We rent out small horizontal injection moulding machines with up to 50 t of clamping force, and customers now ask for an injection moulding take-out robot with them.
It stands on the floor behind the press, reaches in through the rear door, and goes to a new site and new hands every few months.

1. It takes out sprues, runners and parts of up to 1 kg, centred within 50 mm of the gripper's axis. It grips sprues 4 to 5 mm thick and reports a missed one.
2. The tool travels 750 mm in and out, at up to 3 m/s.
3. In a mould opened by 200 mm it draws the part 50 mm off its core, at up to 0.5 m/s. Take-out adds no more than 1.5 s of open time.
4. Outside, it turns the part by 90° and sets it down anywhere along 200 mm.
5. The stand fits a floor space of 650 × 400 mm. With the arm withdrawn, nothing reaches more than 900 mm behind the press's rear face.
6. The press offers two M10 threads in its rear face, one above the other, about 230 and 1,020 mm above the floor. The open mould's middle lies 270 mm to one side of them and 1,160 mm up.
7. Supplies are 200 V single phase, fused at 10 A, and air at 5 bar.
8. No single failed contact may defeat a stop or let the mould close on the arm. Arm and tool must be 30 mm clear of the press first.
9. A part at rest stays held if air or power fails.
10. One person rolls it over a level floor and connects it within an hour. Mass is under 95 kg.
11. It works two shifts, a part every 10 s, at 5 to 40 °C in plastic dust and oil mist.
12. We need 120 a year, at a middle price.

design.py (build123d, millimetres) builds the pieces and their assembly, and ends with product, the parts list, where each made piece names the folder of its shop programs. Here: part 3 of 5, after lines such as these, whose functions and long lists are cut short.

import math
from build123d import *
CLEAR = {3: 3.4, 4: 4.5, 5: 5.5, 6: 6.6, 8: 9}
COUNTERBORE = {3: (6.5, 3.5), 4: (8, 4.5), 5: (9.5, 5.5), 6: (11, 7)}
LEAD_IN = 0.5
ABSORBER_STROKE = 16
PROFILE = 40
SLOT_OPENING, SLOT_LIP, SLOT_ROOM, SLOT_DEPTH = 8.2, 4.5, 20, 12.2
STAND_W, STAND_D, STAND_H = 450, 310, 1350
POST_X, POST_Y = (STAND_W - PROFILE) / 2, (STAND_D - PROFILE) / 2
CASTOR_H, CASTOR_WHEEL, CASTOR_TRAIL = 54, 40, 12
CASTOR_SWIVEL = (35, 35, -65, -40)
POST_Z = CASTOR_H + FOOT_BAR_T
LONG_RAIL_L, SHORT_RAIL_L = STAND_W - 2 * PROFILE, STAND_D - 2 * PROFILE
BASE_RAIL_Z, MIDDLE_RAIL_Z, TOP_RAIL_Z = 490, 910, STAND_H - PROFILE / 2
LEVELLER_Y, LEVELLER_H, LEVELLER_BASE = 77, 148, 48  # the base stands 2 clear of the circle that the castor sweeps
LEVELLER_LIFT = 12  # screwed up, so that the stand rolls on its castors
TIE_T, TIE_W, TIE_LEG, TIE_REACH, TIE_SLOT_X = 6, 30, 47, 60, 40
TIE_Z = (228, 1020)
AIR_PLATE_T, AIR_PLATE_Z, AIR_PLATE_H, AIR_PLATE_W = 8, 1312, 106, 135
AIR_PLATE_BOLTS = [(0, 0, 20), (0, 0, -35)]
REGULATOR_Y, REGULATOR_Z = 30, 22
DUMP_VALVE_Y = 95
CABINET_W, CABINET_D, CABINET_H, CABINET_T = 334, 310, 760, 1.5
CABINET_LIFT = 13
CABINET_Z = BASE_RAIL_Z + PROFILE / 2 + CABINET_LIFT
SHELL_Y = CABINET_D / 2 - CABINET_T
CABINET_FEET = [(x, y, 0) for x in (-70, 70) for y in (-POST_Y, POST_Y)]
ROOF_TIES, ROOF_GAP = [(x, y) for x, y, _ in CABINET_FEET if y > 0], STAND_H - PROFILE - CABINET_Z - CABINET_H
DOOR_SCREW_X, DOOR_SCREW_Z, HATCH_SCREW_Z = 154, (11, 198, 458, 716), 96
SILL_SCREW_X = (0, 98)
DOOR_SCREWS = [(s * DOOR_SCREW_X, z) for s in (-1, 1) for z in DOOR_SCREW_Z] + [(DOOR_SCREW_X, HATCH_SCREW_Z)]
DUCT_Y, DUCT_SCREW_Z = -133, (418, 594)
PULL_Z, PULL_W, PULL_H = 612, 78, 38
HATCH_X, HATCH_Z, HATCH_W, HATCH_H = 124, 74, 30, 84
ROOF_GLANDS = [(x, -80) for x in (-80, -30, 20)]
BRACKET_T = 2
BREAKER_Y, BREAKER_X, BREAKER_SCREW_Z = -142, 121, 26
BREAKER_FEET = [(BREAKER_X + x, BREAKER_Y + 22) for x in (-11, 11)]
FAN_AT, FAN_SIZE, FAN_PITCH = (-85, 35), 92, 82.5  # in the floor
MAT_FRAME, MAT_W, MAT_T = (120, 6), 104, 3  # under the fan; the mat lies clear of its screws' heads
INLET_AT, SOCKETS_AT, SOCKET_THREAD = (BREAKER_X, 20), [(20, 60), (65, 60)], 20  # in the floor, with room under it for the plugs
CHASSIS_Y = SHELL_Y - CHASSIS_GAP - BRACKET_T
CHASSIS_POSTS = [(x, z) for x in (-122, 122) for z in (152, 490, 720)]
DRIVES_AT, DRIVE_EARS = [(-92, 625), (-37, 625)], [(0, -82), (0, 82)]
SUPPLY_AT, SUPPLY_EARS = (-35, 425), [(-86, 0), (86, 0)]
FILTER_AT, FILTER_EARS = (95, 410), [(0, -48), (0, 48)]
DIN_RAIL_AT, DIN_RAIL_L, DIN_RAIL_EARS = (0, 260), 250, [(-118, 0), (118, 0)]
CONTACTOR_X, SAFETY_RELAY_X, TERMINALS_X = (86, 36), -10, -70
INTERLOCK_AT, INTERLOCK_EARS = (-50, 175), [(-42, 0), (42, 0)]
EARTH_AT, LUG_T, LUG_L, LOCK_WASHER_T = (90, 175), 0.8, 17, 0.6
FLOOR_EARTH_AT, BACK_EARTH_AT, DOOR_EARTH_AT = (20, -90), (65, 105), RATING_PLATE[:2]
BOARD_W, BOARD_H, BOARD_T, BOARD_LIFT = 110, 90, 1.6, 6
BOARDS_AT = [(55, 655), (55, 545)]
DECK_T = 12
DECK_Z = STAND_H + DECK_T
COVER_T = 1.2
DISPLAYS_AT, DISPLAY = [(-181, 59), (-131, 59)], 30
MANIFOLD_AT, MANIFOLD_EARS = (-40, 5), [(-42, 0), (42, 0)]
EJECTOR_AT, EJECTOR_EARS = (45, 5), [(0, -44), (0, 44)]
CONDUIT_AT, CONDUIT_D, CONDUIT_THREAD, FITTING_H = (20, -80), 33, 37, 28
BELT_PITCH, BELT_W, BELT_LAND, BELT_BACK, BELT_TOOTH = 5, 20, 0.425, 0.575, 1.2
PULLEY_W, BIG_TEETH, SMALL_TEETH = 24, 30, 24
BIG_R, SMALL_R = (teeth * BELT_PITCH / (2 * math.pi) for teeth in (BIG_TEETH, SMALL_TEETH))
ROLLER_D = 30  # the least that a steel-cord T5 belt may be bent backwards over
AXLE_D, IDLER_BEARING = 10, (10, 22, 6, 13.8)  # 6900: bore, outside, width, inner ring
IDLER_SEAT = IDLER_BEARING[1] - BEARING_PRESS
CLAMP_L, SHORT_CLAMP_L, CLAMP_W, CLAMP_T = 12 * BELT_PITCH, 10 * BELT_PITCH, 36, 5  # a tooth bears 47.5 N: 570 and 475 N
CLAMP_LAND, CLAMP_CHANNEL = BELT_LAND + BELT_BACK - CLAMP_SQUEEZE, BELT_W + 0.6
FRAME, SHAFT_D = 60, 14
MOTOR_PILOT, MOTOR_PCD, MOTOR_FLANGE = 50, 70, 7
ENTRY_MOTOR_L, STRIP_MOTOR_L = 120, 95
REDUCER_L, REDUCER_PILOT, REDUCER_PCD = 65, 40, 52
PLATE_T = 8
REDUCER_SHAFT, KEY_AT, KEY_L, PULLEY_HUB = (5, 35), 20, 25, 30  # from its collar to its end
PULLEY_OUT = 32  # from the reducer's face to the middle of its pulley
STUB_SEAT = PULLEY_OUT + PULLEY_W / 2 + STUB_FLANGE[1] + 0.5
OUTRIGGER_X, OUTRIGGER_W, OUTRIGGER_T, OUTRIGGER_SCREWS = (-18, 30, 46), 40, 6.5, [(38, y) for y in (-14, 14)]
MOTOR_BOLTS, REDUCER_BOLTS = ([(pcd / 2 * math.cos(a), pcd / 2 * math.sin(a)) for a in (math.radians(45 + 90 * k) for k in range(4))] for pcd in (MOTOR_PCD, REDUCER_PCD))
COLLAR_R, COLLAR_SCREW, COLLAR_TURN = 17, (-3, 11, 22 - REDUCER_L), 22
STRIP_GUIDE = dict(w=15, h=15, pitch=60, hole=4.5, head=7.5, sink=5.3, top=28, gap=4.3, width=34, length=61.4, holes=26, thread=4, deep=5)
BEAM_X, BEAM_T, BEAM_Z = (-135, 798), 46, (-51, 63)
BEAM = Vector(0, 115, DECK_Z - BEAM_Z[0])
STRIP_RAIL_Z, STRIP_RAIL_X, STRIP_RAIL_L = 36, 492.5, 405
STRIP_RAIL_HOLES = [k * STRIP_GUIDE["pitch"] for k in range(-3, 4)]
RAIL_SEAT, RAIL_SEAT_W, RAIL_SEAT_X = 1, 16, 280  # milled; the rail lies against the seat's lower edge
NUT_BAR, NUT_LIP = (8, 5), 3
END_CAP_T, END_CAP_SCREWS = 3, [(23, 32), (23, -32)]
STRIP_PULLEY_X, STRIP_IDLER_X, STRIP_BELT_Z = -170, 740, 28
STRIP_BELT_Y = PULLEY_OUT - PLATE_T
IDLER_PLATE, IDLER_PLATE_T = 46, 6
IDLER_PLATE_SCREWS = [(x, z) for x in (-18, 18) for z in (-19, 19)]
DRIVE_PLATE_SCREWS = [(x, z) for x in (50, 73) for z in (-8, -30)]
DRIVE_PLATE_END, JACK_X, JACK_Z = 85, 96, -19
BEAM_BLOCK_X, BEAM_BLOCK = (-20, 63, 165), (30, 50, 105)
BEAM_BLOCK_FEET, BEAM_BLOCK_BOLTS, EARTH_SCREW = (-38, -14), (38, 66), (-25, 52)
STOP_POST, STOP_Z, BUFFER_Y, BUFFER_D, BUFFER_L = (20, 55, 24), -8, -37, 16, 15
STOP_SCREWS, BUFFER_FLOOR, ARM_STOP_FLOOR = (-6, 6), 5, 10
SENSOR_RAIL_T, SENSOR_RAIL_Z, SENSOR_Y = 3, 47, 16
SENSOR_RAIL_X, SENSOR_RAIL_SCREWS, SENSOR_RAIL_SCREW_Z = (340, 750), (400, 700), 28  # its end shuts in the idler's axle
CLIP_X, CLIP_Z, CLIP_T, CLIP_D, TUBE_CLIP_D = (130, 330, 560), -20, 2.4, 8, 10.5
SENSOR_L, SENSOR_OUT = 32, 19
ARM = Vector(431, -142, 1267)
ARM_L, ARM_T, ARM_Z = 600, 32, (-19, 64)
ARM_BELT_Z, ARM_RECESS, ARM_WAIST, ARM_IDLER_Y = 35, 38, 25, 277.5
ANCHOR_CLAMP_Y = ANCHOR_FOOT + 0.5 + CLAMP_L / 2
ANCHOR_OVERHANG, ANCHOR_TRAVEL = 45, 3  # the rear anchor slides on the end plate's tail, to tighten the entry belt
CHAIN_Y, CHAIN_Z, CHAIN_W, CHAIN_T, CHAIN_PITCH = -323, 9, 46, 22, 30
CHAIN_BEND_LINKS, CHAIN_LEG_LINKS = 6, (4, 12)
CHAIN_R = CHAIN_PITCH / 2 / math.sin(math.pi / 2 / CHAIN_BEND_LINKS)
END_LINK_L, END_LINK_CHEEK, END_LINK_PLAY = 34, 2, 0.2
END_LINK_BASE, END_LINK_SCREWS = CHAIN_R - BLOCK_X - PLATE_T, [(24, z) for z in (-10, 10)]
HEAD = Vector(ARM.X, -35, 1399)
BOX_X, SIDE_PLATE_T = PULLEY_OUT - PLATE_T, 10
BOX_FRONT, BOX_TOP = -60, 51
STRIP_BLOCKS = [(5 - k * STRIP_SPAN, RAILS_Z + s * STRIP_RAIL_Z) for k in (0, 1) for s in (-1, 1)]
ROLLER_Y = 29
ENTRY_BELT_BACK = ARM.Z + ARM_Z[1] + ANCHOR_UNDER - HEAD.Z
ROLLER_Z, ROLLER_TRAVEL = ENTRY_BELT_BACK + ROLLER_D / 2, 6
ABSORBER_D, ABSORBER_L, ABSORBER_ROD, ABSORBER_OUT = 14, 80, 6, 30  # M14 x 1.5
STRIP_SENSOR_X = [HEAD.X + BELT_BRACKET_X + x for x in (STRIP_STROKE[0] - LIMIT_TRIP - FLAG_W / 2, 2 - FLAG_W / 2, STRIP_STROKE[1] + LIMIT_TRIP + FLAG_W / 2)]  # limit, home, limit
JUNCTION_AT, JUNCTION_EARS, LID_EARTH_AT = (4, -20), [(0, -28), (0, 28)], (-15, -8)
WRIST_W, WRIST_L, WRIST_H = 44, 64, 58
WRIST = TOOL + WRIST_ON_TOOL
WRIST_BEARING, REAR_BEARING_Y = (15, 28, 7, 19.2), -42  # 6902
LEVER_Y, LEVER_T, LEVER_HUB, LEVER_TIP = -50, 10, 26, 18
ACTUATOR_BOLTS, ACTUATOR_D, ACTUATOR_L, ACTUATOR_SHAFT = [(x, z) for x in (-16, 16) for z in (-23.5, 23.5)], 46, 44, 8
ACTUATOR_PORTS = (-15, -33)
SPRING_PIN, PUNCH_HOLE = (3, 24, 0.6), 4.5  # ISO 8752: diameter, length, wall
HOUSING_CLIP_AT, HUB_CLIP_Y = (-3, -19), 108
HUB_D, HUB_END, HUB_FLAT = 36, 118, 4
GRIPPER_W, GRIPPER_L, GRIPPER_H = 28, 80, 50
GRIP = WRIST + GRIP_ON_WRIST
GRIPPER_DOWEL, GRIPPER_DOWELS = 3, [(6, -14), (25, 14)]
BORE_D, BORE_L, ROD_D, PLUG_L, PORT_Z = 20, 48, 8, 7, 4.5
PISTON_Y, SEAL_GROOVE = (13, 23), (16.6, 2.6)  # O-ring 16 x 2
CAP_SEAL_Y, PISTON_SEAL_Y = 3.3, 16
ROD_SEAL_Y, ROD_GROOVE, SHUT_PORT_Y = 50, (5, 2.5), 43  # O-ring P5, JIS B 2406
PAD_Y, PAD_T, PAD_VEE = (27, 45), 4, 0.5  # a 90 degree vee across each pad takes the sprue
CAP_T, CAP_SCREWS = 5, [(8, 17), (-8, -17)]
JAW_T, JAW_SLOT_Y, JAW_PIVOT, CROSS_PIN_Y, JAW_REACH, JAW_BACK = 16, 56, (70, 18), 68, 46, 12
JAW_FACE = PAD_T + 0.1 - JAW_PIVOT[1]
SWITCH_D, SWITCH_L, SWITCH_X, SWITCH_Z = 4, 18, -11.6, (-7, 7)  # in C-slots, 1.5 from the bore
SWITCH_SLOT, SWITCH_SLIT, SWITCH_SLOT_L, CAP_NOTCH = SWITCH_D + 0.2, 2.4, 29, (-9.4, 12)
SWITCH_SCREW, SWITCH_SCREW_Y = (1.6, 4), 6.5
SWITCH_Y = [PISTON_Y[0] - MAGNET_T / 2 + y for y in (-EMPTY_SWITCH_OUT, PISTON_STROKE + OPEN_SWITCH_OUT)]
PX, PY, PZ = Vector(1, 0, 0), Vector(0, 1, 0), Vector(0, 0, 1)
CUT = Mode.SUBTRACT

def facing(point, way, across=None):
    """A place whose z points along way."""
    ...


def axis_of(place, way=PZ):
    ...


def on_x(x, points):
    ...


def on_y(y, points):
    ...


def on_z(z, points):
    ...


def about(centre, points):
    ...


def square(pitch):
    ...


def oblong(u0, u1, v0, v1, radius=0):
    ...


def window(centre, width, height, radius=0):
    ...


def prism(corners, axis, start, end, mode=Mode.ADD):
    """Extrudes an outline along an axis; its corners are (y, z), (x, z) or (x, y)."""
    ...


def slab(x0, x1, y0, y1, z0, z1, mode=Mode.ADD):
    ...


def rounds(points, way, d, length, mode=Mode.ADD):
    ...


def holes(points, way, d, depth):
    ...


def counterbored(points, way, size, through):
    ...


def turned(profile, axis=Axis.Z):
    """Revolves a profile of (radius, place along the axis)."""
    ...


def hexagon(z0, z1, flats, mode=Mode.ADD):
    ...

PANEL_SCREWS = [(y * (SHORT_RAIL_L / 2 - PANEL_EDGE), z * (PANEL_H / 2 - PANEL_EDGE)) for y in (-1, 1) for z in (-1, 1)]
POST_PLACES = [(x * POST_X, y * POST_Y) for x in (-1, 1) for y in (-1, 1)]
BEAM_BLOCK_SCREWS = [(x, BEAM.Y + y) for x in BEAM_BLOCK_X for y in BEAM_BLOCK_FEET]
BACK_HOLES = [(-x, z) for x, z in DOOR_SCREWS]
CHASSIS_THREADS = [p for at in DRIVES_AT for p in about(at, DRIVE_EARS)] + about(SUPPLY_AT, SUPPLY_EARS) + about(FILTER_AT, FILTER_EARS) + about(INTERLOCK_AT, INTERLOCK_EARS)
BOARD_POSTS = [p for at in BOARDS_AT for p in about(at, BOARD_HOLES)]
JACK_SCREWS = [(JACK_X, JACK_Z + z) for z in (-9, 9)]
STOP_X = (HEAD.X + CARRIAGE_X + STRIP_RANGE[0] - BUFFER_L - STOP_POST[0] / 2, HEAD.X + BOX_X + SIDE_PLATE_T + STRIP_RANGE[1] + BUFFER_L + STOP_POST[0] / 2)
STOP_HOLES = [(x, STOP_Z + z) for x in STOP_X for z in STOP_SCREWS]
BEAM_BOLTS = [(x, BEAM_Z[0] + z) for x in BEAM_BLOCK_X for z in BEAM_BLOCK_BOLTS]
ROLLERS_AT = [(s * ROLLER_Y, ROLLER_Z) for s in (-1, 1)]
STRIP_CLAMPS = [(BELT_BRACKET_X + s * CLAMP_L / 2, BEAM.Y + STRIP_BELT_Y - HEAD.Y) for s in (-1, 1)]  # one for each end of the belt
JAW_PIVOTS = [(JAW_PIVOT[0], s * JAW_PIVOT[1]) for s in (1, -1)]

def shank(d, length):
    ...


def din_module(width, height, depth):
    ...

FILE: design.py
def make_terminal_row():
    return din_module(72, 50, 46)


def make_breaker():
    with BuildPart() as breaker:
        prism(window((0, 0), 36, 66, 1), "y", 0, 55)
        prism([(0, -10), (-9, 2), (-9, 8), (0, 10)], "x", -7, 7)  # toggle
        holes([(0, 0, s * BREAKER_SCREW_Z) for s in (-1, 1)], PY, 3, 8)
    return breaker.part


def make_fan():
    with BuildPart() as fan:
        prism(window((0, 0), FAN_SIZE, FAN_SIZE, 5), "y", -25, 0)
        holes([(0, 0, 0)], -PY, FAN_SIZE - 4, 25)
        rounds([(0, 0, 0)], -PY, 36, 23)
        slab(-45, 45, -3, 0, -2, 2)
        with Locations(*[Rot(0, 360 / 7 * k, 0) * Pos(29, -14, 0) * Rot(35, 0, 0) for k in range(7)]):
            Box(25, 1.2, 20)
        holes(on_y(0, square(FAN_PITCH)), -PY, 4, 25)
    return fan.part


def make_filter_mat():
    with BuildPart() as mat:
        prism(window((0, 0), MAT_FRAME[0], MAT_FRAME[0], 4), "z", -MAT_FRAME[1], 0)
        prism(window((0, 0), MAT_W, MAT_W), "z", MAT_T - MAT_FRAME[1], 0, CUT)
    return mat.part


def make_wiring_duct():
    with BuildPart() as duct:
        slab(-25, 0, -12.5, 12.5, DUCT_SCREW_Z[0] - 20, DUCT_SCREW_Z[1] + 20)
        slab(-23.5, -5, -11, 11, DUCT_SCREW_Z[0] - 20, DUCT_SCREW_Z[1] + 20, CUT)
        holes([(0, 0, z) for z in DUCT_SCREW_Z], -PX, 4, 5)
    return duct.part


def make_door_pull():
    with BuildPart() as pull:
        prism(window((0, 0), PULL_W, PULL_H, 7), "y", -CABINET_T - 2, -CABINET_T)
        prism(window((0, 0), PULL_W - 6.2, PULL_H - 6.2, 4), "y", -CABINET_T, 16)
        prism(window((0, 0), PULL_W - 10, PULL_H - 10, 3), "y", -CABINET_T - 2, 14, CUT)
        prism([(0, 3 - PULL_H / 2), (0, 2.5 - PULL_H / 2), (4, 3.2 - PULL_H / 2), (4, PULL_H / 2 - 3.2), (0, PULL_H / 2 - 2.5), (0, PULL_H / 2 - 3)], "x", -6, 6)  # barbs
        prism(window((0, 0), PULL_W - 10, PULL_H - 10, 3), "y", -1, 14, CUT)
    return pull.part


def make_gland(thread, bore, height):
    """The thread points to -z."""
    with BuildPart() as gland:
        turned([(bore / 2, -10), (thread / 2, -10), (thread / 2, height - 14), (thread / 2 + 2, height - 14), (thread / 2 + 2, height, 4), (bore / 2, height)])
        hexagon(0, 6, thread + 5)
        holes([(0, 0, 0)], PZ, bore, 6)
    return gland.part


def make_panel_socket(thread):
    with BuildPart() as socket:
        turned([(0, -12), (thread / 2 - 2, -12), (thread / 2 - 2, -10), (thread / 2, -10), (thread / 2, 18), (thread / 2 - 2, 18), (thread / 2 - 2, 8), (0, 8)])
        hexagon(0, 4, thread + 5)
        slab(-1, 1, thread / 2 - 3.5, thread / 2 - 1, 8, 18)  # the key
    return socket.part


# ======== Bought units of the top

def make_conduit_fitting():
    with BuildPart() as fitting:
        turned([(15, -10), (CONDUIT_THREAD / 2, -10), (CONDUIT_THREAD / 2, 0), (23, 0), (23, 11), (27, 13), (27, FITTING_H - 3, 2), (21, FITTING_H), (CONDUIT_D / 2 + 0.5, FITTING_H), (CONDUIT_D / 2 + 0.5, 8), (15, 8)])
        hexagon(0, 6, 50)
        holes([(0, 0, 0)], PZ, 30, 6)
    return fitting.part


def make_pressure_switch():
    with BuildPart() as switch:
        prism(window((0, 0), DISPLAY, DISPLAY), "y", 0, 25)
        prism(window((0, 0), DISPLAY + 5, DISPLAY + 5, 1), "y", BRACKET_T, 6)  # panel clip
        slab(-11, 11, 0, 0.5, -1, 11, CUT)  # display
        holes([(x, 0, -7) for x in (-8, 0, 8)], PY, 4.5, 0.5)  # keys
        rounds([(0, 25, 0)], PY, 10, 8)
    return switch.part


def make_valve_manifold():
    with BuildPart() as manifold:
        slab(-35, 35, -28, 28, 0, 20)
        slab(-48, 48, -8, 8, 0, 4)
        for x in (-22, 0, 22):  # wrist valve, gripper valve, supply for the ejector and the pressure switch
            prism(window((x, 0), 18, 66, 1), "z", 20, 48)
            rounds([(x, y, 48) for y in (-12, 0)], PZ, 9, 10)  # 4 mm outlets
        rounds([(-35, -18, 11)], -PX, 14, 12)  # 8 mm inlet
        rounds([(35, -18, 11)], PX, 13, 22)  # silencer
        holes(on_z(0, MANIFOLD_EARS), PZ, CLEAR[4], 4)
    return manifold.part


def make_ejector():
    with BuildPart() as ejector:
        slab(-9, 9, -37, 37, 0, 40)
        slab(-7, 7, -50, 50, 0, 4)
        rounds([(0, y, 40) for y in (-24, -8)], PZ, 9, 10)
        rounds([(0, 18, 40)], PZ, 16, 26)  # filter
        holes(on_z(0, EJECTOR_EARS), PZ, CLEAR[4], 4)
    return ejector.part


def make_stop_button():
    with BuildPart() as button:
        turned([(0, -42), (11, -42), (11, 0), (14.5, 0), (14.5, 6), (9, 8), (9, 18), (15, 19), (15, 29, 5), (0, 31)])
    return button.part


def make_reset_button():
    with BuildPart() as button:
        turned([(0, -30), (11, -30), (11, 0), (14.5, 0), (14.5, 7, 1), (11, 7), (11, 6), (0, 6)])
    return button.part


def make_grommet():
    with BuildPart() as grommet:
        turned([(4.5, -2), (9, -2), (9, 0), (7, 0), (7, COVER_T), (9, COVER_T), (9, COVER_T + 2), (4.5, COVER_T + 2)])
    return grommet.part


def make_junction_block():
    with BuildPart() as block:
        slab(-12, 12, -23, 23, 0, 18)
        slab(-5, 5, -32, 32, 0, 3)
        rounds([(x, y, 18) for x in (-6, 6) for y in (-15, -5, 5, 15)], PZ, 8, 3)
        holes(on_z(0, JUNCTION_EARS), PZ, CLEAR[3], 3)
    return block.part


def make_proximity_sensor():
    """M8 x 1 barrel with its lock nut on z = 0; it looks along -z."""
    with BuildPart() as sensor:
        rounds([(0, 0, -SENSOR_OUT)], PZ, 8, SENSOR_L)
        hexagon(0, 3, 13)
    return sensor.part


# ======== Bought units of the drives; shafts point along +z from the mounting face

def make_motor_case(length):
    with BuildPart() as case:
        prism(window((0, 0), FRAME, FRAME, 4), "z", 25 - length, 0)
        prism(window((0, 0), FRAME - 6, FRAME - 6, 10), "z", -length, 25 - length)  # encoder cover
        for x, y in MOTOR_BOLTS:  # the corners are cut away for the screws
            prism(window((x * 1.13, y * 1.13), 17, 17, 5), "z", -length, -MOTOR_FLANGE, CUT)
        holes(on_z(0, MOTOR_BOLTS), -PZ, CLEAR[5], MOTOR_FLANGE)
        rounds([(0, 0, 0)], PZ, MOTOR_PILOT, 3)
        slab(-9, 9, FRAME / 2, FRAME / 2 + 11, -40, -16)  # power socket
        slab(-8, 8, FRAME / 2 - 3, FRAME / 2 + 8, 10 - length, 28 - length)  # encoder socket
        holes([(0, 0, 3)], -PZ, SHAFT_D + 0.1, length - 5)
        holes([(0, 0, -12)], -PZ, 32, length - 47)
    return case.part


def make_motor_rotor(length):
    with BuildPart() as rotor:
        rounds([(0, 0, 30)], -PZ, SHAFT_D, length + 21)
        rounds([(0, 0, -12.1)], -PZ, 31, length - 47.2)
    return rotor.part


COLLAR = Rot(0, 0, COLLAR_TURN) * facing(COLLAR_SCREW, -PX)

def make_reducer_case():
    with BuildPart() as case:
        prism(window((0, 0), FRAME, FRAME, 4), "z", -REDUCER_L, 0)
        prism(window((0, 0), FRAME + 2, FRAME + 2), "z", 14 - REDUCER_L, -20, CUT)
        rounds([(0, 0, -20)], -PZ, FRAME - 1, REDUCER_L - 34)
        rounds([(0, 0, 0)], PZ, REDUCER_PILOT - 0.02, 3)
        holes([(0, 0, -REDUCER_L)], PZ, MOTOR_PILOT + 0.04, 4)
        holes([(0, 0, -REDUCER_L)], PZ, 26.1, REDUCER_L - 14)
        holes([(0, 0, -14)], -PZ, 46.1, 16)
        holes([(0, 0, 3)], -PZ, 17.1, 20)
        holes([(0, 0, -REDUCER_L)], PZ, 2 * COLLAR_R + 0.4, 30)
        holes([COLLAR.position], axis_of(COLLAR), 8, FRAME / 2)  # a key reaches the collar's screw
        holes(on_z(0, REDUCER_BOLTS), -PZ, 5, 10)
        holes(on_z(-REDUCER_L, MOTOR_BOLTS), PZ, 5, 11)
    return case.part


def make_reducer_input():
    with BuildPart() as coupling:
        turned([(SHAFT_D / 2, 6 - REDUCER_L), (COLLAR_R, 6 - REDUCER_L), (COLLAR_R, 29 - REDUCER_L), (13, 29 - REDUCER_L), (13, -31), (5, -31), (5, -20), (0, -20), (0, 31 - REDUCER_L), (SHAFT_D / 2, 31 - REDUCER_L)])
        with Locations(Rot(0, 0, COLLAR_TURN) * Pos(0, COLLAR_R / 2, 17.5 - REDUCER_L)):  # the slit
            Box(1.5, COLLAR_R + 2, 23, mode=CUT)
        holes([COLLAR.position], axis_of(COLLAR), COUNTERBORE[4][0] - 0.6, COLLAR_R)
        holes([COLLAR.position], -axis_of(COLLAR), CLEAR[4], 3)
        holes([COLLAR.position], -axis_of(COLLAR), 4, COLLAR_R + 3)
    return coupling.part


def make_reducer_output():
    shoulder, end = REDUCER_SHAFT
    with BuildPart() as shaft:
        turned([(5.5, -29.9), (23, -29.9), (23, -14.1), (8.5, -14.1), (8.5, shoulder), (SHAFT_D / 2, shoulder), (SHAFT_D / 2, end), (2.5, end), (2.5, end - 12), (0, end - 12), (0, -19), (5.5, -19)])
        prism(window((0, KEY_AT), 5, KEY_L, 2.5), "x", SHAFT_D / 2 - 3, SHAFT_D, CUT)
    return shaft.part


def toothed_wheel(teeth):
    r = teeth * BELT_PITCH / (2 * math.pi) - BELT_LAND - 0.04
    with BuildPart() as wheel:
        with BuildSketch(Plane.XY.offset(1.5 - PULLEY_W / 2)):
            Circle(r)
            with PolarLocations(r, teeth, 90 + 180 / teeth):
                Polygon((0.3, 1.75), (-1.6, 0.95), (-1.6, -0.95), (0.3, -1.75), align=None, mode=CUT)
        extrude(amount=PULLEY_W - 3)
        rounds([(0, 0, -PULLEY_W / 2), (0, 0, PULLEY_W / 2 - 1.5)], PZ, round(2 * r + 5), 1.5)
    return wheel.part


def make_drive_pulley():
    with BuildPart() as pulley:
        add(toothed_wheel(BIG_TEETH))
        rounds([(0, 0, 0)], -PZ, PULLEY_HUB, PULLEY_OUT - REDUCER_SHAFT[0])
        holes([(0, 0, -PULLEY_OUT)], PZ, SHAFT_D + 0.02, PULLEY_OUT + PULLEY_W)
        slab(0, SHAFT_D / 2 + 2.3, -2.5, 2.5, -PULLEY_OUT, PULLEY_W, CUT)
    return pulley.part


def make_idler(teeth):
    with BuildPart() as idler:
        add(toothed_wheel(teeth))
        holes([(0, 0, -PULLEY_W / 2)], PZ, IDLER_BEARING[1] - 2, PULLEY_W)
        for s in (-1, 1):
            holes([(0, 0, s * PULLEY_W / 2)], PZ * -s, IDLER_SEAT, IDLER_BEARING[2])
    return idler.part


def along(runs, s, h):
    """The point s along a pitch line of (length, radius) runs that sets out along +x, and h to its left."""
    x = y = heading = 0
    for length, radius in runs:
        step = min(s, length)
        turn = step / radius if radius else 0
        chord = 2 * radius * math.sin(turn / 2) if radius else step
        x, y, heading, s = x + chord * math.cos(heading + turn / 2), y + chord * math.sin(heading + turn / 2), heading + turn, s - step
    return Vector(x - h * math.sin(heading), y + h * math.cos(heading))


def belt_face(runs, first_tooth, closed=False):
    """A T5 belt's edge: its back on the left of the pitch line, its teeth on the right."""
    total, start, back = sum(length for length, _ in runs), 0, []
    for length, radius in runs:
        a, m, b = (along(runs, start + f * length, BELT_BACK) for f in (0, 0.5, 1))
        back.append(Edge.make_three_point_arc(a, m, b) if radius else Edge.make_line(a, b))
        start += length
    tooth = [(-1.3, 0), (-0.85, BELT_TOOTH), (0.85, BELT_TOOTH), (1.3, 0)]
    teeth = [along(runs, first_tooth + k * BELT_PITCH + u, -BELT_LAND - h) for k in range(int((total - first_tooth - 1.5) / BELT_PITCH) + 1) for u, h in tooth]
    if closed:
        return Face(Wire(back), [Wire.make_polygon(teeth)])
    inside = [along(runs, 0, BELT_BACK), along(runs, 0, -BELT_LAND), *teeth, along(runs, total, -BELT_LAND), along(runs, total, BELT_BACK)]
    return Face(Wire(back + [Edge.make_line(a, b) for a, b in zip(inside, inside[1:])]))


def make_belt_loop(radius, centres):
    """From the first wheel's middle."""
    with BuildPart() as belt:
        prism(Pos(0, radius) * belt_face([(centres, 0), (math.pi * radius, -radius)] * 2, BELT_PITCH / 2, closed=True), "z", -BELT_W / 2, BELT_W / 2)
    return belt.part


ENTRY_BELT_END = ARM_L / 2 - ANCHOR_CLAMP_Y + CLAMP_L / 2
ENTRY_BELT_L = 2 * ENTRY_BELT_END + ANCHOR_OVERHANG


def make_entry_belt():
    with BuildPart() as belt:
        prism(Pos(ENTRY_BELT_END - ENTRY_BELT_L, -BELT_BACK) * belt_face([(ENTRY_BELT_L, 0)], BELT_PITCH / 2), "x", -BELT_W / 2, BELT_W / 2)
    return belt.part


def make_entry_bight():
    """The part of the entry belt that rises between the rollers and round the pulley."""
    r, apart = ROLLER_D / 2 + BELT_BACK, math.hypot(ROLLER_Y, ROLLER_Z)
    wrap = math.atan2(-ROLLER_Z, ROLLER_Y) + math.asin((r + BIG_R) / apart)
    rise = [(wrap * r, r), (math.sqrt(apart**2 - (r + BIG_R) ** 2), 0)]
    middle = rise[0][0] + rise[1][0] + wrap * BIG_R
    with BuildPart() as belt:
        prism(Pos(-ROLLER_Y, ROLLER_Z - r) * belt_face([*rise, (2 * wrap * BIG_R, -BIG_R), *rise[::-1]], (middle + BELT_PITCH / 2) % BELT_PITCH + BELT_PITCH), "x", -BELT_W / 2, BELT_W / 2)
        slab(-BELT_W, BELT_W, 3 - ROLLER_Y, ROLLER_Y - 3, ENTRY_BELT_BACK, BOX_TOP, Mode.INTERSECT)
    return belt.part


def rail_section(guide, play=0):
    w, n, h = guide["w"] / 2 + play, guide["w"] / 2 - guide["h"] / 8 + play, guide["h"]
    half = [(w, -play), (w, 0.45 * h), (n, 0.58 * h), (n, 0.68 * h), (w, 0.8 * h), (w, 0.95 * h + play), (w - 0.05 * h, h + play)]
    return half + [(-u, v) for u, v in half[::-1]]


def make_guide_rail(guide, length, places):
    with BuildPart() as rail:
        prism(rail_section(guide), "x", -length / 2, length / 2)
        holes([(x, 0, guide["h"]) for x in places], -PZ, guide["hole"], guide["h"])
        holes([(x, 0, guide["h"]) for x in places], -PZ, guide["head"], guide["sink"])
    return rail.part


def make_guide_block(guide):
    w, half = guide["width"] / 2, guide["length"] / 2
    with BuildPart() as block:
        prism(oblong(-w, w, guide["gap"], guide["top"], 0.5), "x", 10 - half, half - 10)
        prism(oblong(0.5 - w, w - 0.5, guide["gap"], guide["top"] - 1), "x", -half, half)  # end caps with wipers
        prism(rail_section(guide, 0.05), "x", -half, half, CUT)
        holes(on_z(guide["top"], square(guide["holes"])), -PZ, guide["thread"], guide["deep"])
        if guide is STRIP_GUIDE:
            rounds([(half, 0, guide["top"] - 6)], PX, 6, 5)  # grease nipple
    return block.part


def chain_pins():
    """From the tool slide's end round the bend to the carriage's."""
    bend = [(CHAIN_R * math.cos(a), -CHAIN_R * math.sin(a)) for a in (math.pi * k / CHAIN_BEND_LINKS for k in range(CHAIN_BEND_LINKS + 1))]
    return [(CHAIN_R, k * CHAIN_PITCH) for k in range(CHAIN_LEG_LINKS[0], 0, -1)] + bend + [(-CHAIN_R, (k + 1) * CHAIN_PITCH) for k in range(CHAIN_LEG_LINKS[1])]


def make_cable_chain():
    pins = chain_pins()
    links = [Pos((a[0] + b[0]) / 2, (a[1] + b[1]) / 2) * Rot(0, 0, math.degrees(math.atan2(b[1] - a[1], b[0] - a[0]))) for a, b in zip(pins, pins[1:])]
    with BuildPart() as chain:
        for z in (0, CHAIN_W - 4):  # side plates
            with BuildSketch(Plane.XY.offset(z)):
                with Locations(*links):
                    SlotCenterToCenter(CHAIN_PITCH, CHAIN_T)
            extrude(amount=4)
        with BuildSketch(Plane.XY.offset(4)):  # cross bars
            with Locations(*links), Locations((0, CHAIN_T / 2 - 1.3), (0, 1.3 - CHAIN_T / 2)):
                Rectangle(CHAIN_PITCH - 8, 2)
        extrude(amount=CHAIN_W - 8)
    return chain.part


def make_end_link():
    """From the chain's last pin, half-way up; its cheeks take the last link between them, and its base is screwed to a plate at -x."""
    r, half = CHAIN_T / 2, CHAIN_W / 2 + END_LINK_PLAY
    with BuildPart() as link:
        prism([(-END_LINK_BASE, -r), (r, -r, r), (r, END_LINK_L, 3), (-END_LINK_BASE, END_LINK_L)], "z", -half - END_LINK_CHEEK, half + END_LINK_CHEEK)
        slab(-r - END_LINK_PLAY, r, -r, END_LINK_L, -half, half, CUT)
        counterbored(on_x(-r - END_LINK_PLAY, END_LINK_SCREWS), -PX, 4, END_LINK_BASE)
    return link.part


def make_absorber_body():  # from its nose; the rod comes out along +z
    with BuildPart() as body:
        turned([*shank(ABSORBER_D, ABSORBER_L), (ABSORBER_D / 2, 0), (0, 0)])
        holes([(0, 0, 0)], -PZ, ABSORBER_ROD + 0.06, 3 * ABSORBER_STROKE)
        slab(-1, 1, -ABSORBER_D, ABSORBER_D, -ABSORBER_L, 2 - ABSORBER_L, CUT)  # a driver sets it
    return body.part


def make_absorber_rod():
    with BuildPart() as rod:
        turned([(0, -1.5 * ABSORBER_STROKE), (ABSORBER_ROD / 2, -1.5 * ABSORBER_STROKE), (ABSORBER_ROD / 2, ABSORBER_STROKE, 0.5), (0, ABSORBER_STROKE)])
    return rod.part


# ======== Bought units of the wrist

def make_actuator_case():
    with BuildPart() as case:
        prism(window((0, 0), WRIST_W, WRIST_H, 3), "y", -6, 0)
        turned([(0, 3), (WRIST_BEARING[1] / 2 - 0.02, 3), (WRIST_BEARING[1] / 2 - 0.02, -6), (ACTUATOR_D / 2, -6), (ACTUATOR_D / 2, -ACTUATOR_L, 2), (16, -ACTUATOR_L), (16, -ACTUATOR_L - 24, 3), (0, -ACTUATOR_L - 24)], Axis.Y)
        slab(-6, 6, -40, -8, 0, ACTUATOR_D / 2 + 1)
        holes([(0, 3, 0)], -PY, ACTUATOR_SHAFT + 0.06, ACTUATOR_L + 20)
        holes([(0, -10, 0)], -PY, 30, 28)
        holes([(0, y, ACTUATOR_D / 2 + 1) for y in ACTUATOR_PORTS], -PZ, 5, 6)
        holes([(0, y, ACTUATOR_D / 2 + 1) for y in ACTUATOR_PORTS], -PZ, 2, 12)
        holes(on_y(0, ACTUATOR_BOLTS), -PY, CLEAR[4], 6)
        for x in (-16, 16):  # two reed switches
            slab(x - 3, x + 3, -ACTUATOR_L - 22, -ACTUATOR_L, -4, 4)
    return case.part


def make_actuator_vane():
    with BuildPart() as vane:
        rounds([(0, 24, 0)], -PY, ACTUATOR_SHAFT - 0.02, ACTUATOR_L + 40)
        slab(-2, 2, -37.9, -10.1, -14.7, 0)
        holes([(-ACTUATOR_SHAFT, WRIST_L + LEVER_Y, 0)], PX, SPRING_PIN[0], 2 * ACTUATOR_SHAFT)
    return vane.part


def make_air_elbow(needle):
    """M5, for 4 mm tube, which leaves along +x; with a needle it is a flow control."""
    with BuildPart() as elbow:
        rounds([(0, 0, -4)], PZ, 5, 4)
        hexagon(0, 3, 8)
        rounds([(0, 0, 3)], PZ, 9, 11)
        rounds([(0, 0, 9)], PX, 8.5, 16)
        if needle:
            rounds([(0, 0, 14)], PZ, 6, 8)
        holes([(16, 0, 9)], -PX, 4, 17)
        holes([(0, 0, -4)], PZ, 2, 13)
    return elbow.part


def make_jaw_pad():
    (back, front), middle, face = PAD_Y, sum(PAD_Y) / 2, JAW_FACE - PAD_T
    with BuildPart() as pad:
        prism([(back, JAW_FACE), (back, face), (middle - PAD_VEE, face), (middle, face + PAD_VEE), (middle + PAD_VEE, face), (front, face), (front, JAW_FACE)], "x", -JAW_T / 2, JAW_T / 2)
    return pad.part


def make_reed_switch():  # from its switching point; its lead leaves through the slit
    half, slit = SWITCH_L / 2, SWITCH_SLIT / 2 - 0.1
    with BuildPart() as switch:
        rounds([(0, -half, 0)], PY, SWITCH_D, SWITCH_L)
        slab(-SWITCH_X - GRIPPER_W / 2, 0, -half, half, -slit, slit)
        slab(-5, 0, -half, 4 - half, -slit, slit)
        holes([(-SWITCH_D, SWITCH_SCREW_Y, 0)], PX, SWITCH_SCREW[0], 2 * SWITCH_D)  # its own set screw jams it in the slot
    return switch.part


# ======== Where each copy stands, on which body, and how it gets there

# Screws on the carriage, arm, wrist and gripper, and all set screws that have no lock nut, go in with medium thread locker.

PLACES, BODIES, JOINS = {}, {"frame": []}, []
STAND, CABINET, DECK = Vector(0, 0, 0), Vector(0, 0, CABINET_Z), Vector(0, 0, DECK_Z)
ORIGIN, HALF_TURN = [(0, 0, 0)], Rot(0, 0, 180)
AIR_PLATE = Vector(-STAND_W / 2, -POST_Y, AIR_PLATE_Z)
CHASSIS_EARTH = facing(CABINET + on_y(CHASSIS_Y, [EARTH_AT])[0], -PY, -PZ)
FLOOR_EARTH = facing(CABINET + (*FLOOR_EARTH_AT, CABINET_T), PZ, PY)
DOOR_EARTH, BACK_EARTH = facing(CABINET + on_y(-SHELL_Y, [DOOR_EARTH_AT])[0], PY, PZ), facing(CABINET + on_y(SHELL_Y, [BACK_EARTH_AT])[0], -PY, -PX)
BEAM_EARTH, PRESS_EARTH = (facing(DECK + (x, BEAM.Y, 0) + on_x(BEAM_BLOCK[0] / 2, [EARTH_SCREW])[0], PX, -PY) for x in BEAM_BLOCK_X[:2])
CARRIAGE_EARTH = facing(HEAD + (*LID_EARTH_AT, BOX_TOP), PZ, -PX)
AIR_BOLTS = [AIR_PLATE + p for p in AIR_PLATE_BOLTS]
REGULATOR, DUMP_VALVE = (AIR_PLATE + (-AIR_PLATE_T, y, REGULATOR_Z) for y in (REGULATOR_Y, DUMP_VALVE_Y))


def stand(name, places, body="frame"):
    """Enters copies of a piece, and gives their names."""
    places, first = places if isinstance(places, list) else [places], len(PLACES.setdefault(name, []))
    PLACES[name] += places
    names = [f"{name}-{first + k + 1}" for k in range(len(places))]
    BODIES.setdefault(body, []).extend(names)
    return names


def step(names, way, travel):
    return {"put": names, "from": [round(v, 6) for v in way], "travel": travel} if way else {"put": names}


def put(name, places, way=None, travel=60, body="frame", join=None):
    """join: the copy that they are fast to, and how."""
    names = stand(name, places, body)
    JOINS.extend([copy, *join] for copy in names if join)
    return step(names, way, travel)


def unit(parts, way, travel):
    return step([copy for name, place, body in parts for copy in stand(name, place, body)], way, travel)


def laid_in(name, place, body="frame"):
    return {"put": stand(name, place, body), "in_place": "threaded"}


def screws(name, origin, points, way, body="frame"):
    """Screws that go in along way, their heads bearing at the points."""
    return put(name, [facing(origin + Vector(p), -way) for p in points], -way, int(name.split("x")[-1]) + 12, body)


def group(name, steps, way, travel):
    return [{"group": name, "steps": steps}, step([f"@{name}"], way, travel)]


def last(name):
    return f"{name}-{len(PLACES[name])}"


def frame_rail(name, start, way, length, nuts=()):
    """A cross member with its two screws, whose heads slide down the posts' slots."""
    steps = [put(name, facing(start, way, PZ))]
    if nuts:
        steps.append(put("Slot nut", nuts, way, length))
    steps += [screws("Button screw M8x20", start, [-way * SLOT_LIP], way), screws("Button screw M8x20", start, [way * (length + SLOT_LIP)], -way)]
    return group(last(name).lower(), steps, PZ, STAND_H + 40 - start.Z)


def frame_level(z, long_rails=True):
    steps = [s for x in (-POST_X, POST_X) for s in frame_rail("Short rail", Vector(x, -SHORT_RAIL_L / 2, z), PY, SHORT_RAIL_L)]
    for y in (-POST_Y, POST_Y) * long_rails:
        way, points = (PZ, CABINET_FEET) if z == BASE_RAIL_Z else (-PZ, ROOF_TIES)
        steps += frame_rail("Long rail", Vector(-LONG_RAIL_L / 2, y, z), PX, LONG_RAIL_L, [facing(Vector(p[0], y, z) + way * (PROFILE / 2 - SLOT_LIP), way) for p in points if p[1] == y])
    return steps


def panel_clips(middle):
    return [put("Panel clip", facing((x, math.copysign(SHORT_RAIL_L / 2, y), middle + z), PY * -math.copysign(1, y), PZ), PZ, STAND_H + 20 - middle - z,
                join=(f"Post-{POST_PLACES.index((x, math.copysign(POST_Y, y))) + 1}", "clamp")) for x in (-POST_X, POST_X) for y, z in PANEL_SCREWS]


def bolted_to_slot(points, way, t, screw):
    return [put("Washer M8", [facing(p + way * t, way) for p in points], way, 20), screws(screw, way * (t + 1.6), points, -way)]


def gland(name, nut, places, wall, nut_t, body="frame"):
    way = axis_of(places[0])
    return [put(name, places, way, 50, body), put(nut, [p * Pos(0, 0, -wall - nut_t) for p in places], -way, 45, body)]


def clinched(size, origin, points, way, sheet, body="frame"):
    """Nuts that are pressed into a sheet, and stand out from it along way."""
    return put(f"Clinch nut M{size}", [facing(origin + Vector(p), way) for p in points], way, 20, body, (sheet, "press"))


def bonded(origin, points, way, body="frame"):
    """Screws whose toothed washers bite through a cover's paint, and so earth it."""
    return [put("Lock washer", [facing(origin + Vector(p), -way) for p in points], -way, 20, body), screws("Button screw M5x8", origin - way * LOCK_WASHER_T, points, way, body)]


def earth_stud(place, sheet, t):
    return [put("Earth stud M5x12", place * Pos(0, 0, -t), -axis_of(place), 20, join=(sheet, "press")), *earth_point(place, "Nut M5")]


def earth_point(place, fastener, body="frame"):
    """A toothed washer bites the metal under the wire's lug."""
    way = axis_of(place)
    return [put("Lock washer", place, way, 25, body), put("Ring lug", place * Pos(0, 0, LOCK_WASHER_T), way, 25, body), put(fastener, place * Pos(0, 0, LOCK_WASHER_T + LUG_T), way, 25, body)]


def on_bearings(name, place, wheel, fixed):
    """A wheel with its two bearings and the sleeve between them."""
    way, width = axis_of(place), IDLER_BEARING[2]
    steps = [put(name, place, body=wheel)]
    for side, z in ((-1, -PULLEY_W / 2), (1, PULLEY_W / 2 - width)):
        steps.append(unit([("Idler bearing inner ring", place * Pos(0, 0, z), fixed), ("Idler bearing outer ring", place * Pos(0, 0, z), wheel)], way * side, 20))
        JOINS.append([last("Idler bearing outer ring"), last(name), "press"])
        if side < 0:
            steps.append(put("Bearing sleeve", place * Pos(0, 0, z + width), way, 30, fixed))
    return steps


def servo_drive(axis, place, length, fixed, turn=0):
    """Reducer, pulley, outboard bearing and motor on their plate; place is the reducer's face, turn the outrigger's way from it."""
    way, motor, wheel, rotor = axis_of(place), place * Pos(0, 0, -REDUCER_L), f"{axis.lower()} pulley", f"{axis.lower()} rotor"
    bearing, outrigger = place * Pos(0, 0, STUB_SEAT), place * Rot(0, 0, turn)
    steps = [
        *group(f"{axis.lower()} reducer", [unit([(f"{axis} reducer case", place, fixed), (f"{axis} reducer input", place, rotor), (f"{axis} reducer output", place, wheel)], None, 0),
                                           put("Key", place, axis_of(place, PX), 40, wheel)], -way, 60),
        put("Screw M5x16", [place * Pos(x, y, PLATE_T) for x, y in REDUCER_BOLTS], way, 50, fixed),
        put("Drive pulley", place * Pos(0, 0, PULLEY_OUT), way, 40, wheel),
        *group(f"{axis.lower()} stub", [put("Pulley stub", place, body=wheel), unit([("Stub bearing inner ring", bearing, wheel), ("Stub bearing outer ring", bearing, fixed)], way, 20)], way, 25),
        put("Screw M5x20", bearing, way, 32, wheel),
        put("Outrigger", outrigger, way, 25, fixed),
        put("Screw M5x20", [outrigger * Pos(x, y) * Rot(180, 0, 0) for x, y in OUTRIGGER_SCREWS], -way, 32, fixed),
        unit([(f"{axis} motor case", motor, fixed), (f"{axis} motor rotor", motor, rotor)], -way, 45),
        put("Screw M5x16", [motor * Pos(x, y, -MOTOR_FLANGE) * Rot(180, 0, 0) for x, y in MOTOR_BOLTS], -way, length + 20, fixed),
        put("Screw M4x12", place * COLLAR, axis_of(place * COLLAR), 45, rotor)]
    JOINS.extend([[f"{axis} reducer input-1", f"{axis} motor rotor-1", "clamp"], [last("Stub bearing inner ring"), last("Pulley stub"), "press"]])
    return steps


CASTORS = {f"castor {k + 1}": Pos(x, y, CASTOR_H) * Rot(0, 0, swivel) for k, ((x, y), swivel) in enumerate(zip(POST_PLACES, CASTOR_SWIVEL))}


def stand_steps():
    steps = [put("Foot bar", [Pos(x, 0, CASTOR_H) for x in (-POST_X, POST_X)]), put("Post", [Pos(x, y, POST_Z) for x, y in POST_PLACES], PZ)]
    for name, stem in CASTORS.items():
        steps.append(unit([("Castor stem", stem, "frame"), ("Castor fork", stem, name), ("Castor wheel", stem * Pos(CASTOR_TRAIL, 0, CASTOR_WHEEL / 2 - CASTOR_H), name)], -PZ, 45))
    for x, y in POST_PLACES:
        y = math.copysign(LEVELLER_Y, y)
        steps += group(f"foot {len(steps)}", [put("Levelling foot", Pos(x, y, LEVELLER_LIFT)), put("Nut M12", Pos(x, y, CASTOR_H - 10.8), PZ, 130)], -PZ, 120)
    ties = [Vector(STAND_W / 2, POST_Y, z) for z in TIE_Z]
    return steps + [
        *frame_level(BASE_RAIL_Z), *panel_clips(PANEL_MIDDLES[0]), *frame_level(MIDDLE_RAIL_Z, False), *panel_clips(PANEL_MIDDLES[1]), *frame_level(TOP_RAIL_Z),
        put("Slot nut", [facing(p - PX * SLOT_LIP, PX, PZ) for p in ties], PZ, STAND_H - 180),
        put("Slot nut", [facing(p + PX * SLOT_LIP, -PX, -PZ) for p in AIR_BOLTS], PZ, 110),
        put("Tie bracket", [Pos(p) for p in ties], PX), *bolted_to_slot(ties, PX, TIE_T, "Screw M8x18"),
        put("Top plate", Pos(DECK), PZ), screws("Sunk screw M8x25", DECK, on_z(0, POST_PLACES), -PZ),
        put("Beam block", [Pos(x, BEAM.Y, DECK_Z) for x in BEAM_BLOCK_X], PZ), screws("Screw M8x30", DECK, on_z(-DECK_T, BEAM_BLOCK_SCREWS), PZ),
        *earth_point(BEAM_EARTH, "Screw M5x12"),
        put("Lock washer", PRESS_EARTH, PX, 25), put("Screw M5x12", PRESS_EARTH * Pos(0, 0, LOCK_WASHER_T), PX, 25)]  # for the press's bonding strap


def cabinet_steps():
    inside, plate = SHELL_Y - CABINET_T, CABINET + PY * CHASSIS_Y
    at = lambda point: Pos(plate + (point[0], 0, point[1]))
    on_rail = lambda x: at((x, DIN_RAIL_AT[1]))
    shell = [put("Cabinet floor", Pos(CABINET)), clinched(4, CABINET, [(x, -inside, DOOR_SCREW_Z[0]) for x in SILL_SCREW_X], PY, "Cabinet floor-1")]
    for s, turn in ((1, Rot()), (-1, HALF_TURN)):
        side = [put("Cabinet side", Pos(CABINET) * turn, join=("Cabinet floor-1", "weld"))]
        for way, points in ((PY, on_y(-inside, DOOR_SCREWS)), (-PY, on_y(inside, BACK_HOLES))):
            side.append(clinched(4, CABINET, [p for p in points if p[0] * s > 0], way, last("Cabinet side")))
        shell += group(last("Cabinet side").lower(), side, PX * s, 60)
    shell.append(put("Cabinet roof", Pos(CABINET + PZ * CABINET_H) * Rot(180, 0, 0), PZ, join=("Cabinet side-1", "weld")))  # stitch welds inside
    JOINS.append(["Cabinet roof-1", "Cabinet side-2", "weld"])
    for s, turn in ((1, Rot()), (-1, HALF_TURN)):
        shell += [put("Wiring duct", Pos(CABINET) * turn * Pos(CABINET_W / 2 - CABINET_T, DUCT_Y, 0), PX * -s),
                  screws("Button screw M4x6", CABINET, [(s * CABINET_W / 2, s * DUCT_Y, z) for z in DUCT_SCREW_Z], PX * -s)]
    shell += gland("Cable gland", "Gland nut", [Pos(CABINET + p) for p in on_z(CABINET_H, ROOF_GLANDS)], CABINET_T, 5)
    shell += group("breaker", [put("Breaker bracket", Pos(CABINET)), clinched(4, CABINET, on_z(CABINET_T + BRACKET_T, BREAKER_FEET), PZ, "Breaker bracket-1"),
                               put("Breaker", Pos(CABINET + (BREAKER_X, BREAKER_Y + BRACKET_T, HATCH_Z)), PY),
                               screws("Button screw M3x6", CABINET, [(BREAKER_X, BREAKER_Y, HATCH_Z + s * BREAKER_SCREW_Z) for s in (-1, 1)], PY)], PZ, 60)
    shell += [screws("Button screw M4x6", CABINET, on_z(0, BREAKER_FEET), PZ), *earth_stud(FLOOR_EARTH, "Cabinet floor-1", CABINET_T),
              put("Fan", Pos(CABINET + (*FAN_AT, CABINET_T)) * Rot(-90, 0, 0), PZ), screws("Button screw M4x12", CABINET, on_z(0, about(FAN_AT, square(FAN_PITCH))), PZ)]
    back = [
        put("Cabinet back", Pos(CABINET + PY * SHELL_Y)), *earth_stud(BACK_EARTH, "Cabinet back-1", CABINET_T),
        put("Chassis post", [facing(CABINET + p, -PY) for p in on_y(SHELL_Y, CHASSIS_POSTS)], -PY), screws("Button screw M4x8", CABINET, on_y(CABINET_D / 2, CHASSIS_POSTS), -PY),
        *group("chassis", [
            put("Chassis", Pos(plate)),
            put("Board standoff", [facing(plate + p, -PY) for p in on_y(BRACKET_T, BOARD_POSTS)], PY, 20, join=("Chassis-1", "press")),
            clinched(4, plate, on_y(BRACKET_T, CHASSIS_THREADS + about(DIN_RAIL_AT, DIN_RAIL_EARS)), PY, "Chassis-1"), *earth_stud(CHASSIS_EARTH, "Chassis-1", BRACKET_T),
            put("Din rail", at(DIN_RAIL_AT), -PY), screws("Button screw M4x6", plate, on_y(-1, about(DIN_RAIL_AT, DIN_RAIL_EARS)), PY),
            *[put("Contactor", on_rail(x), -PX, 260, join=("Din rail-1", "clamp")) for x in CONTACTOR_X],
            put("Safety relay", on_rail(SAFETY_RELAY_X), -PX, 160, join=("Din rail-1", "clamp")),
            put("Terminal row", on_rail(TERMINALS_X), -PX, 120, join=("Din rail-1", "clamp")),
            *[put(name, facing(plate + (x, -BOARD_LIFT, z), -PY), -PY) for name, (x, z) in zip(("Controller board", "IO board"), BOARDS_AT)],
            screws("Button screw M3x6", plate, on_y(-BOARD_LIFT - BOARD_T, BOARD_POSTS), PY),
            put("Strip servo drive", at(DRIVES_AT[0]), -PY), put("Entry servo drive", at(DRIVES_AT[1]), -PY),
            put("Power supply", at(SUPPLY_AT), -PY), put("Noise filter", at(FILTER_AT), -PY), put("Interlock relays", at(INTERLOCK_AT), -PY),
            screws("Button screw M4x6", plate, on_y(-2, CHASSIS_THREADS), PY)], -PY, 60),
        screws("Button screw M4x8", plate, on_y(0, CHASSIS_POSTS), PY)]
    return [
        put("Cabinet spacer", [Pos(CABINET + Vector(p) - PZ * CABINET_LIFT) for p in CABINET_FEET], PZ),
        *group("cabinet", shell, -PY, CABINET_D + 30),
        *[{"put": stand("Screw M8x25", [Pos(CABINET + p + PZ * CABINET_T) for p in CABINET_FEET if p[1] * s > 0]), "path": [[0, 0, 60], [0, s * 80, 0]]} for s in (-1, 1)],
        put("Roof spacer", [Pos(CABINET + p) for p in on_z(CABINET_H, ROOF_TIES)], PY),
        {"put": stand("Screw M8x40", [facing(CABINET + p, -PZ) for p in on_z(CABINET_H - CABINET_T, ROOF_TIES)]), "path": [[0, 0, -70], [0, 80, 0]]},
        *gland("Mains inlet", "Gland nut", [facing(CABINET + (*INLET_AT, 0), -PZ)], CABINET_T, 5),
        *gland("Panel socket", "Socket nut", [facing(CABINET + p, -PZ) for p in on_z(0, SOCKETS_AT)], CABINET_T, 5),
        put("Filter mat", Pos(CABINET + (*FAN_AT, 0)), -PZ, 40, join=("Cabinet floor-1", "glue")),  # by its frame; the mat pulls out
        *group("back", back, PY, 200), screws("Button screw M4x6", CABINET, on_y(CABINET_D / 2, BACK_HOLES), -PY)]


STRIP_DRIVE = facing(BEAM + (STRIP_PULLEY_X, -PLATE_T, STRIP_BELT_Z), PY, -PX)
STRIP_IDLER = facing(BEAM + (STRIP_IDLER_X, STRIP_BELT_Y, STRIP_BELT_Z), PY, -PX)
ENTRY_DRIVE = facing(HEAD - PX * (BOX_X + PLATE_T), PX, PY)
ROLLERS = [facing(HEAD + p, PX) for p in on_x(0, ROLLERS_AT)]
ARM_IDLERS = [facing(ARM + (0, s * ARM_IDLER_Y, ARM_BELT_Z), PZ, PY) for s in (-1, 1)]
PANEL_MIDDLES = ((BASE_RAIL_Z + MIDDLE_RAIL_Z) / 2, (MIDDLE_RAIL_Z + TOP_RAIL_Z) / 2)

def beam_steps():
    rails = [BEAM + (STRIP_RAIL_X, 0, s * STRIP_RAIL_Z) for s in (-1, 1)]
    drive, idler, jack = BEAM + (STRIP_PULLEY_X, 0, STRIP_BELT_Z), BEAM + (STRIP_IDLER_X, 0, STRIP_BELT_Z), BEAM + (STRIP_PULLEY_X + JACK_X, 0, STRIP_BELT_Z + JACK_Z)
    steps = [
        put("Beam", Pos(BEAM)),
        put("Nut bar", [facing(p + PY * NUT_LIP, -PY) for p in rails], PX, 530),
        put("Strip rail", [facing(p + PY * RAIL_SEAT, -PY) for p in rails], -PY),
        screws("Screw M4x16", PY * (RAIL_SEAT + STRIP_GUIDE["sink"] - STRIP_GUIDE["h"]), [p + PX * x for p in rails for x in STRIP_RAIL_HOLES], PY),
        *[put("Strip block", facing((HEAD.X + x, BEAM.Y + RAIL_SEAT, HEAD.Z + z), -PY), PX, 500, "carriage") for x, z in STRIP_BLOCKS[::-1]],
        *group("strip idler", on_bearings("Strip idler", STRIP_IDLER, "strip idler", "frame"), PZ, 80),
        put("Shim", STRIP_IDLER * Pos(0, 0, -PULLEY_W / 2 - 1), PZ), put("Idler sleeve", STRIP_IDLER * Pos(0, 0, PULLEY_W / 2), PZ),
        put("Dowel 10x45", facing(idler + PY * LEAD_IN, PY), -PY, 70),
        put("Idler plate", Pos(idler), -PY), screws("Screw M3x10", idler, on_y(-IDLER_PLATE_T, IDLER_PLATE_SCREWS), PY),
        put("End cap", Pos(BEAM + PX * BEAM_X[1]), PX), screws("Screw M5x12", BEAM, on_x(BEAM_X[1] + END_CAP_T, END_CAP_SCREWS), -PX),
        put("Stop post", [Pos(BEAM + (x, 0, STOP_Z)) for x in STOP_X], -PY), screws("Screw M5x65", BEAM, on_y(-STOP_POST[1], STOP_HOLES), PY)]
    for x, way in zip(STOP_X, (PX, -PX)):
        seat_at = BEAM + (x, BUFFER_Y, STOP_Z) + way * STOP_POST[0] / 2
        steps += [put("Buffer", facing(seat_at, way), -PY), screws("Screw M4x12", seat_at, [way * BUFFER_FLOOR], -way)]
    steps += [
        put("Sensor rail", Pos(BEAM + (SENSOR_RAIL_X[0], BEAM_T, 0)), PY),
        screws("Button screw M4x8", BEAM, [(x, BEAM_T + SENSOR_RAIL_T, SENSOR_RAIL_SCREW_Z) for x in SENSOR_RAIL_SCREWS], -PY),
        put("Proximity sensor", [facing(BEAM + (x, BEAM_T + SENSOR_Y, SENSOR_RAIL_Z - SENSOR_RAIL_T), -PZ) for x in STRIP_SENSOR_X], -PZ, 90),
        put("Cable clip", [Pos(BEAM + (x, BEAM_T, CLIP_Z)) for x in CLIP_X], PY), screws("Button screw M4x8", BEAM, [(x, BEAM_T + CLIP_T, CLIP_Z) for x in CLIP_X], -PY),
        *group("strip drive", [put("Drive plate", Pos(drive)), *servo_drive("Strip", STRIP_DRIVE, STRIP_MOTOR_L, "frame", -90)], -PY, 80),
        screws("Screw M5x16", drive, on_y(-PLATE_T, DRIVE_PLATE_SCREWS), PY),
        put("Jack block", Pos(jack), -PY), screws("Screw M4x20", drive, on_y(-12, JACK_SCREWS), PY),
        screws("Set screw M5x20", drive, [(DRIVE_PLATE_END + 20, -5, JACK_Z)], -PX), put("Thin nut M5", facing(jack + (6, -5, 0), PX, PZ), PX, 20),
        *[put("Belt clamp", Pos(HEAD.X + x, HEAD.Y + y, BEAM.Z + STRIP_BELT_Z + BIG_R + BELT_BACK - CLAMP_LAND), PZ, 40, "carriage") for x, y in STRIP_CLAMPS],
        laid_in("Strip belt", facing(drive + PY * STRIP_BELT_Y, -PY))]
    return [*group("beam", steps, PZ, 160), screws("Screw M8x60", BEAM, on_y(-BEAM_BLOCK[1], BEAM_BOLTS), PY)]


GRIP_PORTS = [facing(GRIP + (0, -CAP_T, PORT_Z), -PY, -PX), facing(GRIP + (-GRIPPER_W / 2, SHUT_PORT_Y, 0), -PX, -PY)]  # open, shut
JAWS = [Pos(GRIP + (0, *at)) * Rot(0, turn, 0) for at, turn in zip(JAW_PIVOTS, (0, 180))]
GRIP_SWITCHES = [Pos(GRIP + (SWITCH_X, y, z)) for y, z in zip(SWITCH_Y, SWITCH_Z)]
TUBE_CLIPS = {"tool slide": facing(WRIST + (*HOUSING_CLIP_AT, WRIST_H / 2), PX, PY), "wrist": facing(WRIST + (-HUB_D / 2, HUB_CLIP_Y, 0), -PZ, -PY)}


def gripper_steps():
    at, body = Pos(GRIP), "wrist"
    return [
        put("Gripper body", at, body=body),
        put("Jaw spring", facing(GRIP + PY * PISTON_Y[1], PY), -PY, 60, body),
        *group("piston", [put("Piston", at, body="piston"), put("O ring", facing(GRIP + PY * PISTON_SEAL_Y, PY), -PY, 20, "piston"),
                          put("Rod seal", facing(GRIP + PY * ROD_SEAL_Y, PY), PY, 30, "piston"),
                          put("Magnet", facing(GRIP + PY * PISTON_Y[0], -PY), -PY, 15, "piston", ("Piston-1", "glue"))], -PY, 85),
        put("Dowel 3x20", facing(GRIP + (JAW_T / 2, CROSS_PIN_Y, 0), -PX), -PX, 35, "piston", ("Piston-1", "press")),
        *[s for name, place in zip(("upper jaw", "lower jaw"), JAWS)
          for s in group(name, [put("Jaw", place, body=name), put("Jaw pad", place, -axis_of(place), 15, name, (last("Jaw"), "glue"))], axis_of(place), 45)],
        put("Dowel 4x28", [facing(GRIP + p, PX) for p in on_x(-GRIPPER_W / 2, JAW_PIVOTS)], -PX, 40, body, ("Gripper body-1", "press")),
        *group("cap", [put("Gripper cap", at, body=body), put("O ring", facing(GRIP + PY * CAP_SEAL_Y, PY), PY, 15, body)], -PY, 25),
        screws("Screw M3x10", GRIP, on_y(-CAP_T, CAP_SCREWS), PY, body),
        *[unit([("Reed switch", switch, body), ("Switch screw", switch * facing((-SWITCH_D / 2, SWITCH_SCREW_Y, 0), -PX), body)], -PY, 40) for switch in GRIP_SWITCHES],
        *[put("Air elbow", port, axis_of(port), 20, body) for port in GRIP_PORTS],
        put("Dowel 3x10", [facing(GRIP + p, PX) for p in on_x(GRIPPER_W / 2 - 5, GRIPPER_DOWELS)], PX, 20, body, ("Gripper body-1", "press"))]
